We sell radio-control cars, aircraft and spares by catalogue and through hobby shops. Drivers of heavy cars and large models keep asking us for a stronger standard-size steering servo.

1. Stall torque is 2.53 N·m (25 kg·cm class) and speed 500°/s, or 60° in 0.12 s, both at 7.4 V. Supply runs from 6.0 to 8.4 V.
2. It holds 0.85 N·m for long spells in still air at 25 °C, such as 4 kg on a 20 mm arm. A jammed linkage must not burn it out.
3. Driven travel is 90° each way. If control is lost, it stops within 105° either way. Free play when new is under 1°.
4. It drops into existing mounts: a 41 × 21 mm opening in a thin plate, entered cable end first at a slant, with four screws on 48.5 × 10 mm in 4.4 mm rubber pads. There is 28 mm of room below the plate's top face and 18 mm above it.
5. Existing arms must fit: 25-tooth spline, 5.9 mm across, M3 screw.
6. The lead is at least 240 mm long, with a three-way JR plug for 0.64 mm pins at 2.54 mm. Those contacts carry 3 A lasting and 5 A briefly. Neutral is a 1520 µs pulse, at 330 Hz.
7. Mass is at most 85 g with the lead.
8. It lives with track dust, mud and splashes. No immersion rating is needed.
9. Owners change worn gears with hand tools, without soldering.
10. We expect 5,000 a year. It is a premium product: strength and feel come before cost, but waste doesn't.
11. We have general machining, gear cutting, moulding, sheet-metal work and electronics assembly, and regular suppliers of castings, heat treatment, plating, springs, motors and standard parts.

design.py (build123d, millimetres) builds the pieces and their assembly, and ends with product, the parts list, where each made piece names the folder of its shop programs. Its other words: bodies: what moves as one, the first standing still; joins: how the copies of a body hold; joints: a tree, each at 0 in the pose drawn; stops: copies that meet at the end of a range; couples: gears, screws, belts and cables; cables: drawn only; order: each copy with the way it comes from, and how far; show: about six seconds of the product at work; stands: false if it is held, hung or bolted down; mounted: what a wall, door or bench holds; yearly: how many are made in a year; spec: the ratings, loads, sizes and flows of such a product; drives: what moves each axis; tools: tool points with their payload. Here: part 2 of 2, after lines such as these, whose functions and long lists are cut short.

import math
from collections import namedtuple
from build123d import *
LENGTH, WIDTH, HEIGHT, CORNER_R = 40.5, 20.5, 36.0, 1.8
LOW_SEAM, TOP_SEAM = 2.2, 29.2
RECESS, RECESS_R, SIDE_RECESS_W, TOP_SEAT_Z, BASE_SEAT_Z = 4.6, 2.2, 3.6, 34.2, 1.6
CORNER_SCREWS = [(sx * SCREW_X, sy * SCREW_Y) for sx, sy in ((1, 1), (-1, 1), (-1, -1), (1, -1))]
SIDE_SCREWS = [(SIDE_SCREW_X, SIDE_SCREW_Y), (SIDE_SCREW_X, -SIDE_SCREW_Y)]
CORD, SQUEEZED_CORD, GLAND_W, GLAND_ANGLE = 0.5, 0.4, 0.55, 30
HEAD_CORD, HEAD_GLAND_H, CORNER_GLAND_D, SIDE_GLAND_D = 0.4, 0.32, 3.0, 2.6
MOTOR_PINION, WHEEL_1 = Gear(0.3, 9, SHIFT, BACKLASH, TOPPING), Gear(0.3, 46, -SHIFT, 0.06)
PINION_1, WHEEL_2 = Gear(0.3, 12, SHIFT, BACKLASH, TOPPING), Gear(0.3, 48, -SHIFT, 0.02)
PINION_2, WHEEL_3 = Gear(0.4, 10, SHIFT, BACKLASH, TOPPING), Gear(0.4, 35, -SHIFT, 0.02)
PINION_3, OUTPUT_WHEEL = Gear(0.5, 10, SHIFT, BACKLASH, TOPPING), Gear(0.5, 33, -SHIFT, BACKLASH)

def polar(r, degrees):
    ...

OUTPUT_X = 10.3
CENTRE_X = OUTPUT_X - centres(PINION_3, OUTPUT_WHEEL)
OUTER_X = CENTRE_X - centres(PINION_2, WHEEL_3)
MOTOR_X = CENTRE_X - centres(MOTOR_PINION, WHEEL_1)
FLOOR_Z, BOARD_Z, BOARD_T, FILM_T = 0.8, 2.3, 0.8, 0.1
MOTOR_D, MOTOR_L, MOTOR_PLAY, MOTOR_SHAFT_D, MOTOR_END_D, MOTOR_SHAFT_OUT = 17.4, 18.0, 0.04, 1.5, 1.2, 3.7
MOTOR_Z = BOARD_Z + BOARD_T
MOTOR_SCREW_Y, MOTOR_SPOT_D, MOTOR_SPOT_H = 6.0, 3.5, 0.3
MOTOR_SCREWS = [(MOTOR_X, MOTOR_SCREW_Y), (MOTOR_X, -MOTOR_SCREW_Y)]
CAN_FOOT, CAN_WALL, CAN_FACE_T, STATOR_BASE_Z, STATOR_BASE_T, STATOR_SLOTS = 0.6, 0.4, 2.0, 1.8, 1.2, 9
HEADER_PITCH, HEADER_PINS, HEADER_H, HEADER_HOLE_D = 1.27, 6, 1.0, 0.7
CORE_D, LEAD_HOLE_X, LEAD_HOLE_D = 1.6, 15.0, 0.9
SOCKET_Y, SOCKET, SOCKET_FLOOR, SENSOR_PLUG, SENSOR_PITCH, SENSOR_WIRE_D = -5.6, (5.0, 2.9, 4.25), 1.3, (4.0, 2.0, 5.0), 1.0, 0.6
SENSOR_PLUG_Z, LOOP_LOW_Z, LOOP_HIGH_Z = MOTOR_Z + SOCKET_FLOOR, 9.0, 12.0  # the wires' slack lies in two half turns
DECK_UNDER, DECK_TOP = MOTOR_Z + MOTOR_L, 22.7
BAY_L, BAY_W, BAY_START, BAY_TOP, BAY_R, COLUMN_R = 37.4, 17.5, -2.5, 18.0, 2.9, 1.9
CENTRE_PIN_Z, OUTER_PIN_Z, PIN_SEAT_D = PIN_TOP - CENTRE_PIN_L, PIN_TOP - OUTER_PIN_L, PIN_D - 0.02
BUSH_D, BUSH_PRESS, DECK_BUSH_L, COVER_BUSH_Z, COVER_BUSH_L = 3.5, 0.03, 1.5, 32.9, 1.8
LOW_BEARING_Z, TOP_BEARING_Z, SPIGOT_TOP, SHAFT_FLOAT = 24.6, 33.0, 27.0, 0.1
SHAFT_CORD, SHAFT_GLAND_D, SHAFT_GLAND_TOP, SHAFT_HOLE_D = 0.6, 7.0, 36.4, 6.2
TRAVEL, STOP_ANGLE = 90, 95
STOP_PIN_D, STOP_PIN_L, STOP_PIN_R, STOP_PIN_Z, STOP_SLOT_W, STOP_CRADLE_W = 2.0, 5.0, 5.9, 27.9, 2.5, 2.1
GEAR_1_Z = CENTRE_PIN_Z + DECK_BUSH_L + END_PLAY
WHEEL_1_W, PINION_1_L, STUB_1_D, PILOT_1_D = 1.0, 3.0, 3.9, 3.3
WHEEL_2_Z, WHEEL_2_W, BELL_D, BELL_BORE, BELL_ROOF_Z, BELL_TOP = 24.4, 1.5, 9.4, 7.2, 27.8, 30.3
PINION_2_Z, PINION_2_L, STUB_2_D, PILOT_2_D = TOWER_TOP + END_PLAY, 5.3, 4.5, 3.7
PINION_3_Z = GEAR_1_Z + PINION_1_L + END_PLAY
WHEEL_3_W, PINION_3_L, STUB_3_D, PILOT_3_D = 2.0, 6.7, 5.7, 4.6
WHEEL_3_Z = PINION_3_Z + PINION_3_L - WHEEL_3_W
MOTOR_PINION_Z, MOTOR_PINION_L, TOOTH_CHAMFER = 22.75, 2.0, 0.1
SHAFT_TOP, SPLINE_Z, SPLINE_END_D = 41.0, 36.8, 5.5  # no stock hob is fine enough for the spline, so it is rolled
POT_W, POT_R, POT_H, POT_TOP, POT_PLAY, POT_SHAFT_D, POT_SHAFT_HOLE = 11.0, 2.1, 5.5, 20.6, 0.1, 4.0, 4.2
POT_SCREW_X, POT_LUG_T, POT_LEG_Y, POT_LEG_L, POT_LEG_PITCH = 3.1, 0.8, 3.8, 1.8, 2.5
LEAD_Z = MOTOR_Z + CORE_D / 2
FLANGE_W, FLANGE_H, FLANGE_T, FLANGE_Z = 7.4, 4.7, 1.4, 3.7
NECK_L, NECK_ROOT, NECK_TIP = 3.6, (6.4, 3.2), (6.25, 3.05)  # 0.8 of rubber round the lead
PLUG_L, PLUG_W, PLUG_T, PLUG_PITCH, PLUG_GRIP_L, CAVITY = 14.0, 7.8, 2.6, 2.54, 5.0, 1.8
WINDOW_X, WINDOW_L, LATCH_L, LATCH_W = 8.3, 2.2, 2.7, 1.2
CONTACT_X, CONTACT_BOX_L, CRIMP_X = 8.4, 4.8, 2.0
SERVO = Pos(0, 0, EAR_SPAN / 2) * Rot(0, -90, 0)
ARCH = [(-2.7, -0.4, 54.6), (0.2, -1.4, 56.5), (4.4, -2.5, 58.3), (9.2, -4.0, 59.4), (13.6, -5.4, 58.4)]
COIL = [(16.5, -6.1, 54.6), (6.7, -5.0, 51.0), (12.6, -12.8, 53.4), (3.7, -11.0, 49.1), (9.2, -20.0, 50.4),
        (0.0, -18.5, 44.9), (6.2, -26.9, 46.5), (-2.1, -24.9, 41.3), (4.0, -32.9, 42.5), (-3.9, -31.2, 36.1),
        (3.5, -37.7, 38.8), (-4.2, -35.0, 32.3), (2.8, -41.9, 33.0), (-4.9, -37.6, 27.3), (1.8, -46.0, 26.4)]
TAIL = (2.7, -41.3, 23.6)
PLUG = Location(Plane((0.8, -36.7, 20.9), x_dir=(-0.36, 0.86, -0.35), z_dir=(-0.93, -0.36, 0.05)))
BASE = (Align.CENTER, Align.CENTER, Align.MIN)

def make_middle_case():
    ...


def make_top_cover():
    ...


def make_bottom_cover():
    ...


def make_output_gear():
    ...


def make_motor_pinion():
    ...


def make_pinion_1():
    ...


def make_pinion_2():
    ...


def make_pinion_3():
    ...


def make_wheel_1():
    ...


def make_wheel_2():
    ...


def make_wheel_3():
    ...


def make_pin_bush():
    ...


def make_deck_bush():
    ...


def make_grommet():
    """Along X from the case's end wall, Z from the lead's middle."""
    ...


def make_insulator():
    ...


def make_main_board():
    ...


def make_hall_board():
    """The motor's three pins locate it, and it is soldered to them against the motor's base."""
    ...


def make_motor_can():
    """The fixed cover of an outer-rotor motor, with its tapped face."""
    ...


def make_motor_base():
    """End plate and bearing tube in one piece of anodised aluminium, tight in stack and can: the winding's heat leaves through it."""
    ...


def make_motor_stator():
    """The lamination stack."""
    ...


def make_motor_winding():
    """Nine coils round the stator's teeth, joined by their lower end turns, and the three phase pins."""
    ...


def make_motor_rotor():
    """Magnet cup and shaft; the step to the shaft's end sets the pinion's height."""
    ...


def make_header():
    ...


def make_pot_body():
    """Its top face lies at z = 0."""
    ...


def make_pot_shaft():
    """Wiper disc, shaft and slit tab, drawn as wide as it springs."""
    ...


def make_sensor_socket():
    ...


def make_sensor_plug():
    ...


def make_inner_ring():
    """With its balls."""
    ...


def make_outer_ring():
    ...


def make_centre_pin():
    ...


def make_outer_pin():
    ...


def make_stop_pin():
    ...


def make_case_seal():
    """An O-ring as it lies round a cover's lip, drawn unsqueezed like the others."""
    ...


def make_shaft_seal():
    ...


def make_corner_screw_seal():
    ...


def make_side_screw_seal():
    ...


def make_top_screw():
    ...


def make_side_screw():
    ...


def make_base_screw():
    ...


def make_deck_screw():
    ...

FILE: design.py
def make_plug_housing():
    """Along X from the end where the lead enters; the windows face +Z."""
    ways = [(0, k * PLUG_PITCH) for k in (-1, 0, 1)]
    with BuildPart() as plug:
        Box(PLUG_L, PLUG_W, PLUG_T, align=(Align.MIN, Align.CENTER, Align.CENTER))
        Box(PLUG_GRIP_L, PLUG_W + 0.2, PLUG_T + 0.1, align=(Align.MIN, Align.CENTER, Align.CENTER))
        # The two bevels key the plug
        chamfer(plug.edges().filter_by(Axis.X).filter_by(lambda e: e.center().X > PLUG_GRIP_L and e.center().Z < 0), 0.5)
        fillet(plug.edges().filter_by(Axis.Z).group_by(Axis.X)[-1], 0.2)
        with Locations(*ways):
            Box(CONTACT_X + CONTACT_BOX_L, CAVITY, CAVITY, align=(Align.MIN, Align.CENTER, Align.CENTER), mode=Mode.SUBTRACT)
            Box(PLUG_L, 1.0, 1.0, align=(Align.MIN, Align.CENTER, Align.CENTER), mode=Mode.SUBTRACT)
            # A window, and behind it a latch that is slit free on both sides
            with Locations((WINDOW_X + WINDOW_L - (WINDOW_L + LATCH_L) / 2, 0)):
                Box(WINDOW_L + LATCH_L, CAVITY, PLUG_T, align=BASE, mode=Mode.SUBTRACT)
        with BuildSketch(Plane.XZ.offset(-LATCH_W / 2)):
            Polygon((WINDOW_X - LATCH_L, CAVITY / 2), (WINDOW_X - 1.2, CAVITY / 2), (WINDOW_X, 0.5), (WINDOW_X, PLUG_T / 2), (WINDOW_X - LATCH_L, PLUG_T / 2), align=None)
        latch = extrude(amount=LATCH_W, mode=Mode.PRIVATE)
        with Locations(*ways):
            add(latch)
        with Locations((WINDOW_X + WINDOW_L / 2, 0, PLUG_T / 2 - 0.2)):
            Box(WINDOW_L, 2 * PLUG_PITCH + CAVITY, 0.2, align=BASE, mode=Mode.SUBTRACT)
    return plug.part


def make_contact():
    """A box that takes the pin, and a crimp barrel behind it."""
    box, along = CAVITY - 0.1, (Align.MIN, Align.CENTER, Align.CENTER)
    with BuildPart() as contact:
        with Locations((CONTACT_X, 0, 0)):
            Box(CONTACT_BOX_L, box - 0.2, box, align=along)
            with Locations((1, 0, 0)):
                Box(CONTACT_BOX_L, 0.7, 0.7, align=along, mode=Mode.SUBTRACT)
        with Locations((CRIMP_X, 0, -box / 2)):
            Box(CONTACT_X - CRIMP_X, box - 0.6, 0.2, align=(Align.MIN, Align.CENTER, Align.MIN))
            Box(2.5, box - 0.2, 1.25, align=(Align.MIN, Align.CENTER, Align.MIN))
    return contact.part


# Places

def on_axis(x, z, turn=0):
    return SERVO * Pos(x, 0, z) * Rot(0, 0, turn)


def point(x, y, z):
    return list((SERVO * Pos(x, y, z)).position)


def way(x, y, z):
    return [-z, y, x]


def meshed(turn, gear, mate, toward):
    """How a mate stands, in the direction toward from a gear that stands at turn."""
    return (toward + 180 + 180 / mate.teeth - (turn - toward) * gear.teeth / mate.teeth) % 360


GEAR_3_TURN = meshed(0, OUTPUT_WHEEL, PINION_3, 180)
GEAR_2_TURN = meshed(GEAR_3_TURN, WHEEL_3, PINION_2, 180)
GEAR_1_TURN = meshed(GEAR_2_TURN, WHEEL_2, PINION_1, 0)
ROTOR_TURN = meshed(GEAR_1_TURN, WHEEL_1, MOTOR_PINION, 180)
OVER = Rot(180, 0, 0)


def lead_stations():
    """Places along the middle core from the board to the plug, each with the step across to the brown core."""
    flat, sides = Vector(way(0, 1, 0)), [Vector(p) for p in COIL]
    middles = [(a + b) / 2 for a, b in zip(sides, sides[1:])]
    rises = [(middles[max(k - 2, 0)] - middles[min(k + 1, len(middles) - 1)]).normalized() for k in range(len(sides))]
    rises[0] = (rises[0] + flat).normalized()
    stations = [(Vector(point(x, 0, LEAD_Z)), flat * CORE_D) for x in (LEAD_HOLE_X, BAY_L / 2, LENGTH / 2 + FLANGE_T, LENGTH / 2 + FLANGE_T + NECK_L)]
    stations += [(Vector(p), (flat + (rises[0] - flat) * (k / len(ARCH))).normalized() * CORE_D) for k, p in enumerate(ARCH)]
    for k, (a, b) in enumerate(zip(sides, sides[1:])):
        rise = (rises[k] + rises[k + 1]).normalized()
        drop = rise * (b - a).dot(rise)
        spoke = (a - b + drop) / 2
        for step in range(4):
            cos, sin = polar(1, 45 * step)
            place = a + drop * (step / 4) + spoke * (cos - 1) + rise.cross(spoke) * sin
            stations.append((place, (rises[k] + (rises[k + 1] - rises[k]) * (step / 4)).normalized() * CORE_D))
    fan = -PLUG.y_axis.direction
    tail = [(sides[-1], rises[-1] * CORE_D), (Vector(TAIL), (rises[-1] * CORE_D + fan * PLUG_PITCH) / 2)]
    return stations + tail + [((PLUG * Pos(x, 0, 0)).position, fan * PLUG_PITCH) for x in (-2, CRIMP_X + 0.5)]


def lead_core(side, finish):
    stations = [place + across * side for place, across in lead_stations()]
    ways = [(stations[min(k + 1, len(stations) - 1)] - stations[max(k - 1, 0)]).normalized() for k in range(len(stations))]
    return {"d": CORE_D, "finish": finish, "through": [["case", list(p), list(w)] for p, w in zip(stations, ways)]}


def sensor_wire(side, finish):
    """From the potentiometer's leg down, up and down again to the plug; drawn straight, it lets the board hang clear of the case."""
    r, leg_x, plug_x = (POT_LEG_Y - SOCKET_Y) / 4, OUTPUT_X + side * POT_LEG_PITCH, OUTPUT_X + side * SENSOR_PITCH
    down, up, across = way(0, 0, -1), way(0, 0, 1), way(0, -1, 0)
    stations = [(leg_x, POT_LEG_Y, POT_TOP - POT_H - POT_LEG_L, down), (leg_x, POT_LEG_Y, LOOP_LOW_Z, down), (leg_x, POT_LEG_Y - r, LOOP_LOW_Z - r, across),
                (leg_x, POT_LEG_Y - 2 * r, LOOP_LOW_Z, up), ((leg_x + plug_x) / 2, SOCKET_Y + 2 * r, LOOP_HIGH_Z, up), (plug_x, SOCKET_Y + r, LOOP_HIGH_Z + r, across),
                (plug_x, SOCKET_Y, LOOP_HIGH_Z, down), (plug_x, SOCKET_Y, SENSOR_PLUG_Z + SENSOR_PLUG[2] - 1, down)]
    return {"d": SENSOR_WIRE_D, "finish": finish, "through": [["case", point(x, y, z), heading] for x, y, z, heading in stations]}


if __name__ == "__main__":
    pin_bush, inner_ring, outer_ring, case_seal, contact = make_pin_bush(), make_inner_ring(), make_outer_ring(), make_case_seal(), make_contact()
    top_screw, side_screw, base_screw, deck_screw = make_top_screw(), make_side_screw(), make_base_screw(), make_deck_screw()
    corner_seal, side_seal = make_corner_screw_seal(), make_side_screw_seal()
    assembly = Compound(children=[
        SERVO * make_middle_case(),  # Middle case-1
        SERVO * make_top_cover(),  # Top cover-1
        SERVO * make_bottom_cover(),  # Bottom cover-1
        on_axis(OUTPUT_X, LOW_BEARING_Z) * make_output_gear(),  # Output gear-1
        on_axis(OUTPUT_X + STOP_PIN_R, STOP_PIN_Z) * make_stop_pin(),  # Stop pin-1
        on_axis(CENTRE_X, WHEEL_3_Z + WHEEL_3_W, GEAR_3_TURN) * OVER * make_wheel_3(),  # Third wheel-1
        on_axis(CENTRE_X, PINION_3_Z + PINION_3_L, GEAR_3_TURN) * OVER * make_pinion_3(),  # Third pinion-1
        on_axis(OUTER_X, WHEEL_2_Z, GEAR_2_TURN) * make_wheel_2(),  # Second wheel-1
        on_axis(OUTER_X, PINION_2_Z, GEAR_2_TURN) * make_pinion_2(),  # Second pinion-1
        on_axis(CENTRE_X, GEAR_1_Z, GEAR_1_TURN) * make_wheel_1(),  # First wheel-1
        on_axis(CENTRE_X, GEAR_1_Z, GEAR_1_TURN) * make_pinion_1(),  # First pinion-1
        on_axis(MOTOR_X, MOTOR_PINION_Z, ROTOR_TURN) * make_motor_pinion(),  # Motor pinion-1
        on_axis(CENTRE_X, CENTRE_PIN_Z) * make_centre_pin(),  # Centre pin-1
        on_axis(OUTER_X, OUTER_PIN_Z) * make_outer_pin(),  # Outer pin-1
        on_axis(CENTRE_X, CENTRE_PIN_Z) * make_deck_bush(),  # Deck bush-1
        *[on_axis(x, COVER_BUSH_Z + COVER_BUSH_L) * OVER * pin_bush for x in (CENTRE_X, OUTER_X)],  # Pin bush
        *[on_axis(OUTPUT_X, z) * inner_ring for z in (LOW_BEARING_Z, TOP_BEARING_Z)],  # Bearing inner ring
        *[on_axis(OUTPUT_X, z) * outer_ring for z in (LOW_BEARING_Z, TOP_BEARING_Z)],  # Bearing outer ring
        on_axis(MOTOR_X, MOTOR_Z) * make_motor_can(),  # Motor can-1
        on_axis(MOTOR_X, MOTOR_Z) * make_motor_base(),  # Motor base-1
        on_axis(MOTOR_X, MOTOR_Z) * make_motor_stator(),  # Motor stator-1
        on_axis(MOTOR_X, MOTOR_Z) * make_motor_winding(),  # Motor winding-1
        on_axis(MOTOR_X, MOTOR_Z, ROTOR_TURN) * make_motor_rotor(),  # Motor rotor-1
        on_axis(OUTPUT_X, POT_TOP) * make_pot_body(),  # Potentiometer-1
        on_axis(OUTPUT_X, POT_TOP) * make_pot_shaft(),  # Potentiometer shaft-1
        on_axis(0, BOARD_Z) * make_main_board(),  # Main board-1
        on_axis(MOTOR_X, MOTOR_Z + HEADER_H) * make_hall_board(),  # Hall board-1
        on_axis(MOTOR_X, MOTOR_Z) * make_header(),  # Hall header-1
        SERVO * Pos(OUTPUT_X, SOCKET_Y, MOTOR_Z) * make_sensor_socket(),  # Sensor socket-1
        SERVO * Pos(OUTPUT_X, SOCKET_Y, SENSOR_PLUG_Z) * make_sensor_plug(),  # Sensor plug-1
        on_axis(0, FLOOR_Z) * make_insulator(),  # Insulating film-1
        on_axis(LENGTH / 2, LEAD_Z) * make_grommet(),  # Grommet-1
        *[on_axis(0, z) * case_seal for z in (LOW_SEAM + SQUEEZED_CORD / 2, TOP_SEAM - SQUEEZED_CORD / 2)],  # Case seal
        on_axis(OUTPUT_X, SHAFT_GLAND_TOP - SHAFT_CORD / 2) * make_shaft_seal(),  # Shaft seal-1
        *[SERVO * Pos(*at, z) * corner_seal for z in (BASE_SEAT_Z + HEAD_GLAND_H / 2, TOP_SEAT_Z - HEAD_GLAND_H / 2) for at in CORNER_SCREWS],  # Corner screw seal
        *[SERVO * Pos(*at, TOP_SEAT_Z - HEAD_GLAND_H / 2) * side_seal for at in SIDE_SCREWS],  # Side screw seal
        *[SERVO * Pos(*at, TOP_SEAT_Z) * top_screw for at in CORNER_SCREWS],  # Top screw
        *[SERVO * Pos(*at, TOP_SEAT_Z) * side_screw for at in SIDE_SCREWS],  # Side screw
        *[SERVO * Pos(*at, BASE_SEAT_Z) * OVER * base_screw for at in CORNER_SCREWS],  # Base screw
        *[SERVO * Pos(*at, DECK_TOP - MOTOR_SPOT_H) * deck_screw for at in MOTOR_SCREWS],  # Motor screw
        on_axis(POT_SCREW_X, BAY_TOP - POT_LUG_T) * OVER * deck_screw,  # Potentiometer screw-1
        PLUG * make_plug_housing(),  # Plug housing-1
        *[PLUG * Pos(0, k * PLUG_PITCH, 0) * contact for k in (-1, 0, 1)],  # Plug contact
    ])

UP, DOWN = way(0, 0, 1), way(0, 0, -1)
CASE = {"material": "aluminium 6061-T6", "finish": "black anodised"}
GEAR_STEEL, TEMPERED_STEEL = "case-hardening steel 16MnCr5", "alloy steel 42CrMo4"
MOTOR = "brushless servo motor 17.4 x 18, 9 slots, 8 poles, aluminium base, class F winding, 1.2 mm D-end, 7.4 V, 19800 rpm, 15 mNm and 4.3 A at stall"
POT = "servo potentiometer 5k, 11 x 11, 4 mm shaft with slit tab"
BEARING = "ball bearing MR106, 6 x 10 x 2.5, open"


def copies(name, count):
    return [f"{name}-{k + 1}" for k in range(count)]


def put(names, side, travel=45):
    return {"put": names if isinstance(names, list) else [names], "from": side, "travel": travel}


def hinge(name, body, x, z):
    return {"name": name, "type": "hinge", "on": "case", "moves": body, "at": point(x, 0, z), "axis": UP}


product = {
    "name": "Brushless digital servo, standard size, 25 kg cm",
    "yearly": 5000,
    "pieces": {
        "Middle case": {"folder": "middle_case", **CASE},
        "Top cover": {"folder": "top_cover", **CASE},
        "Bottom cover": {"folder": "bottom_cover", **CASE},
        "Output gear": {"folder": "output_gear", "material": GEAR_STEEL, "finish": "steel"},
        "Third wheel": {"folder": "third_wheel", "material": GEAR_STEEL, "finish": "steel"},
        "Third pinion": {"folder": "third_pinion", "material": GEAR_STEEL, "finish": "steel"},
        "Second wheel": {"folder": "second_wheel", "material": GEAR_STEEL, "finish": "steel"},
        "Second pinion": {"folder": "second_pinion", "material": GEAR_STEEL, "finish": "steel"},
        "First wheel": {"folder": "first_wheel", "material": TEMPERED_STEEL, "finish": "steel"},
        "First pinion": {"folder": "first_pinion", "material": GEAR_STEEL, "finish": "steel"},
        "Motor pinion": {"folder": "motor_pinion", "material": GEAR_STEEL, "finish": "steel"},
        "Pin bush": {"folder": "pin_bush", "material": "phosphor bronze", "finish": "bronze"},
        "Deck bush": {"folder": "deck_bush", "material": "phosphor bronze", "finish": "bronze"},
        "Grommet": {"folder": "grommet", "material": "rubber NBR", "finish": "black rubber"},
        "Insulating film": {"folder": "insulating_film", "material": "PET", "finish": "white plastic"},
        "Main board": {"folder": "main_board", "material": "FR4", "finish": "green plastic"},
        "Hall board": {"folder": "hall_board", "material": "FR4", "finish": "green plastic"},
        "Motor can": {"bought": MOTOR, "material": "aluminium", "finish": "aluminium", "grams": 2.2,
                      "threads": [{"male": False, "d": 1.6, "pitch": 0.35, "from": [0, y, MOTOR_L], "to": [0, y, MOTOR_L - CAN_FACE_T]} for _, y in MOTOR_SCREWS]},
        "Motor base": {"bought": MOTOR, "material": "aluminium", "finish": "aluminium", "grams": 0.9},
        "Motor stator": {"bought": MOTOR, "material": "steel", "finish": "steel", "grams": 3.0},
        "Motor winding": {"bought": MOTOR, "material": "copper", "finish": "copper", "grams": 2.4},
        "Motor rotor": {"bought": MOTOR, "material": "steel", "finish": "steel", "grams": 6.7},
        "Potentiometer": {"bought": POT, "material": "PBT-GF30", "finish": "black plastic", "grams": 1.0},
        "Potentiometer shaft": {"bought": POT, "material": "acetal (POM)", "finish": "black plastic", "grams": 0.3},
        "Hall header": {"bought": "pin header 1 x 6, 1.27 mm, 1 A", "material": "brass", "finish": "black plastic", "grams": 0.06},
        "Sensor socket": {"bought": "JST BM03B-SRSS-TB socket, 3-way, 1.0 mm, 1 A", "material": "brass", "finish": "white plastic", "grams": 0.08},
        "Sensor plug": {"bought": "JST SHR-03V-S-B plug with crimp contacts, 3-way, 1.0 mm, 1 A", "material": "PBT-GF30", "finish": "white plastic", "grams": 0.05},
        "Bearing inner ring": {"bought": BEARING, "material": "bearing steel 100Cr6", "finish": "steel", "grams": 0.27},
        "Bearing outer ring": {"bought": BEARING, "material": "bearing steel 100Cr6", "finish": "steel", "grams": 0.28},
        "Centre pin": {"bought": "hardened and ground needle roller 2.1 x 13", "material": "bearing steel 100Cr6", "finish": "steel"},
        "Outer pin": {"bought": "hardened and ground needle roller 2.1 x 9", "material": "bearing steel 100Cr6", "finish": "steel"},
        "Stop pin": {"bought": "heavy coiled spring pin 2 x 5, ISO 8748", "material": "spring steel", "finish": "steel"},
        "Case seal": {"bought": "O-ring 34 x 0.5 NBR", "material": "rubber NBR", "finish": "black rubber"},
        "Shaft seal": {"bought": "O-ring 6 x 0.6 NBR", "material": "rubber NBR", "finish": "black rubber"},
        "Corner screw seal": {"bought": "O-ring 2 x 0.4 NBR", "material": "rubber NBR", "finish": "black rubber"},
        "Side screw seal": {"bought": "O-ring 1.6 x 0.4 NBR", "material": "rubber NBR", "finish": "black rubber"},
        "Top screw": {"bought": "ISO4762 M2x12", "finish": "blackened steel"},
        "Side screw": {"bought": "ISO4762 M1.6x10", "finish": "blackened steel"},
        "Base screw": {"bought": "ISO7045 M2x6", "finish": "blackened steel"},
        "Motor screw": {"bought": "ISO7045 M1.6x3"},
        "Potentiometer screw": {"bought": "ISO7045 M1.6x3"},
        "Plug housing": {"bought": "JR servo plug housing, 3-way, 2.54 mm", "material": "PA6", "finish": "black plastic", "grams": 0.2},
        "Plug contact": {"bought": "JR gilt crimp socket contact, 22 AWG, 3 A lasting, 5 A peak", "material": "phosphor bronze", "finish": "gold", "grams": 0.06},
    },
    "bodies": {
        "case": ["Middle case-1"],
        "output": ["Output gear-1", "Stop pin-1", "Bearing outer ring-1", "Bearing inner ring-2", "Potentiometer shaft-1"],
        "gear 3": ["Third wheel-1", "Third pinion-1"],
        "gear 2": ["Second wheel-1", "Second pinion-1"],
        "gear 1": ["First wheel-1", "First pinion-1"],
        "rotor": ["Motor rotor-1", "Motor pinion-1"],
    },
    "joins": [
        ["Third wheel-1", "Third pinion-1", "press"], ["Second wheel-1", "Second pinion-1", "press"], ["First wheel-1", "First pinion-1", "press"],
        ["Motor pinion-1", "Motor rotor-1", "glue"],  # the flat drives it, and retaining compound keeps it on
        ["Stop pin-1", "Output gear-1", "press"],
        ["Deck bush-1", "Middle case-1", "press"], ["Centre pin-1", "Deck bush-1", "press"], ["Outer pin-1", "Middle case-1", "press"],
        ["Pin bush-1", "Top cover-1", "press"], ["Pin bush-2", "Top cover-1", "press"],
        ["Bearing outer ring-1", "Output gear-1", "press"], ["Bearing outer ring-2", "Top cover-1", "press"],
        ["Hall header-1", "Hall board-1", "solder"], ["Hall header-1", "Main board-1", "solder"], ["Sensor socket-1", "Main board-1", "solder"],
        ["Motor winding-1", "Hall board-1", "solder"], ["Motor winding-1", "Main board-1", "solder"],
        ["Sensor plug-1", "Sensor socket-1", "press"],  # a friction lock
        ["Insulating film-1", "Bottom cover-1", "glue"],  # the film is self-adhesive
        *[[contact, "Plug housing-1", "snap"] for contact in copies("Plug contact", 3)],
    ],
    "joints": [
        {**hinge("output", "output", OUTPUT_X, TOP_BEARING_Z), "range": [-TRAVEL, TRAVEL]},
        hinge("gear 3", "gear 3", CENTRE_X, WHEEL_3_Z),
        hinge("gear 2", "gear 2", OUTER_X, BELL_TOP),
        hinge("gear 1", "gear 1", CENTRE_X, GEAR_1_Z + WHEEL_1_W),
        hinge("rotor", "rotor", MOTOR_X, DECK_UNDER),
    ],
    "stops": [{"joint": "output", "at": end, "between": ["Stop pin-1", "Top cover-1"]} for end in (-STOP_ANGLE, STOP_ANGLE)],
    "couples": [
        {"follows": "gear 3", "drive": "output", "ratio": -OUTPUT_WHEEL.teeth / PINION_3.teeth, "between": ["Third pinion-1", "Output gear-1"]},
        {"follows": "gear 2", "drive": "gear 3", "ratio": -WHEEL_3.teeth / PINION_2.teeth, "between": ["Second pinion-1", "Third wheel-1"]},
        {"follows": "gear 1", "drive": "gear 2", "ratio": -WHEEL_2.teeth / PINION_1.teeth, "between": ["First pinion-1", "Second wheel-1"]},
        {"follows": "rotor", "drive": "gear 1", "ratio": -WHEEL_1.teeth / MOTOR_PINION.teeth, "between": ["Motor pinion-1", "First wheel-1"]},
    ],
    # 15 mNm x 236 x 73% (four meshes and three greased bores) = 2.58 Nm at stall; 19800 rpm / 236 = 503 degrees a second
    # Holding a third of it takes 1.0 A and 1.7 W, and lifting it 1.4 A and 3.4 W. The winding has about 9 K/W to the case, through
    # base, can and heat compound, and the case 12 K/W to still air: 65 C holding and 120 C lifting, against the winding's 155 C.
    "drives": [{"joint": "output", "by": ["Motor stator-1", "Motor rotor-1"], "rated": 0.85, "peak": 2.53, "speed": 500, "brake": False}],
    # The lasting load on a 20 mm horn
    "tools": [{"on": "Output gear-1", "at": point(OUTPUT_X, -20, SHAFT_TOP), "payload_kg": 4}],
    # VBAT, 6.0 to 8.4 V, 1.4 A at the lasting load and 4.3 A at stall: from the receiver by the red and brown 22 AWG cores to the main board's bridge and gate drivers.
    # +3V3, 25 mA: from the main board's regulator to controller, potentiometer and Hall board.
    # Signal: 1520 us neutral at 330 Hz, by the orange core to the controller.
    # Motor: three half bridges, each with a gate driver, over a shunt drive its three pins, which are soldered through the main board.
    # Hall latches and the motor's thermistor: supply and four outputs by the six-pin header.
    # Potentiometer: three wires with a keyed plug to the controller's ADC.
    # A servo has no brake and no stop button: pulling the plug stops it.
    # It has no fuse: the controller reads the current at the shunt, and folds it back to 1.4 A after 2 s of stall and to zero as the motor's base nears 110 C.
    "cables": [
        lead_core(1, "#4a2626 plastic"), lead_core(0, "#e01824 plastic"), lead_core(-1, "#ee7d26 plastic"),
        sensor_wire(-1, "black plastic"), sensor_wire(0, "white plastic"), sensor_wire(1, "red plastic"),
    ],
    # Every screw gets thread locker, and 0.15 Nm (M2) or 0.07 Nm (M1.6); the gaps between the cores in the grommet get silicone.
    # The motor's can and its thermistor get heat compound, and the O-rings grease. The potentiometer is set to mid-travel before the output gear goes on.
    "order": [
        {"put": ["Middle case-1"]},
        put("Deck bush-1", UP),
        put(["Centre pin-1", "Outer pin-1"], UP),
        {"group": "hall", "steps": [{"put": ["Hall board-1"]}, put("Hall header-1", DOWN)]},
        {"group": "motor", "steps": [{"put": ["Motor can-1", "Motor base-1", "Motor stator-1", "Motor winding-1", "Motor rotor-1"]},
                                     put("Motor pinion-1", UP), put("@hall", DOWN)]},
        put("@motor", DOWN),
        put(copies("Motor screw", 2), UP),
        put(["Potentiometer-1", "Potentiometer shaft-1"], DOWN),
        put("Potentiometer screw-1", DOWN),
        put("Grommet-1", DOWN),
        {"group": "boards", "steps": [{"put": ["Main board-1"]}, put("Sensor socket-1", UP), put("Sensor plug-1", UP)]},
        put("@boards", DOWN),
        {"group": "base", "steps": [{"put": ["Bottom cover-1"]}, put("Insulating film-1", UP), put("Case seal-1", UP)]},
        put("@base", DOWN),
        put(copies("Corner screw seal", 8)[:4], DOWN),
        put(copies("Base screw", 4), DOWN),
        {"group": "first gear", "steps": [{"put": ["First wheel-1"]}, put("First pinion-1", UP)]},
        put("@first gear", UP),
        {"group": "second gear", "steps": [{"put": ["Second wheel-1"]}, put("Second pinion-1", UP)]},
        put("@second gear", UP),
        {"group": "output gear", "steps": [{"put": ["Output gear-1"]}, put("Stop pin-1", UP), put(["Bearing outer ring-1", "Bearing inner ring-1"], DOWN)]},
        put("@output gear", UP),
        {"group": "third gear", "steps": [{"put": ["Third wheel-1"]}, put("Third pinion-1", DOWN)]},
        put("@third gear", UP),
        {"group": "cover", "steps": [{"put": ["Top cover-1"]}, put(copies("Pin bush", 2), DOWN), put("Shaft seal-1", DOWN),
                                     put(["Bearing outer ring-2", "Bearing inner ring-2"], DOWN), put("Case seal-2", DOWN)]},
        put("@cover", UP),
        put(copies("Corner screw seal", 8)[4:] + copies("Side screw seal", 2), UP),
        put(copies("Top screw", 4) + copies("Side screw", 2), UP),
        {"put": ["Plug housing-1"], "from": list(PLUG.z_axis.direction), "travel": 20},
        put(copies("Plug contact", 3), list(-PLUG.x_axis.direction), 16),
    ],
    "show": [{"move": {"output": angle}, "seconds": seconds} for angle, seconds in ((TRAVEL, 1.2), (-TRAVEL, 2), (45, 1.2), (-45, 1), (0, 0.6))],
    "stands": False,
    "mounted": ["Middle case-1"],
    "spec": {"grams": 77, "volts": 7.4, "watts": 32, "loads": [{"joint": "output", "newton_metres": 2.53}]},
}
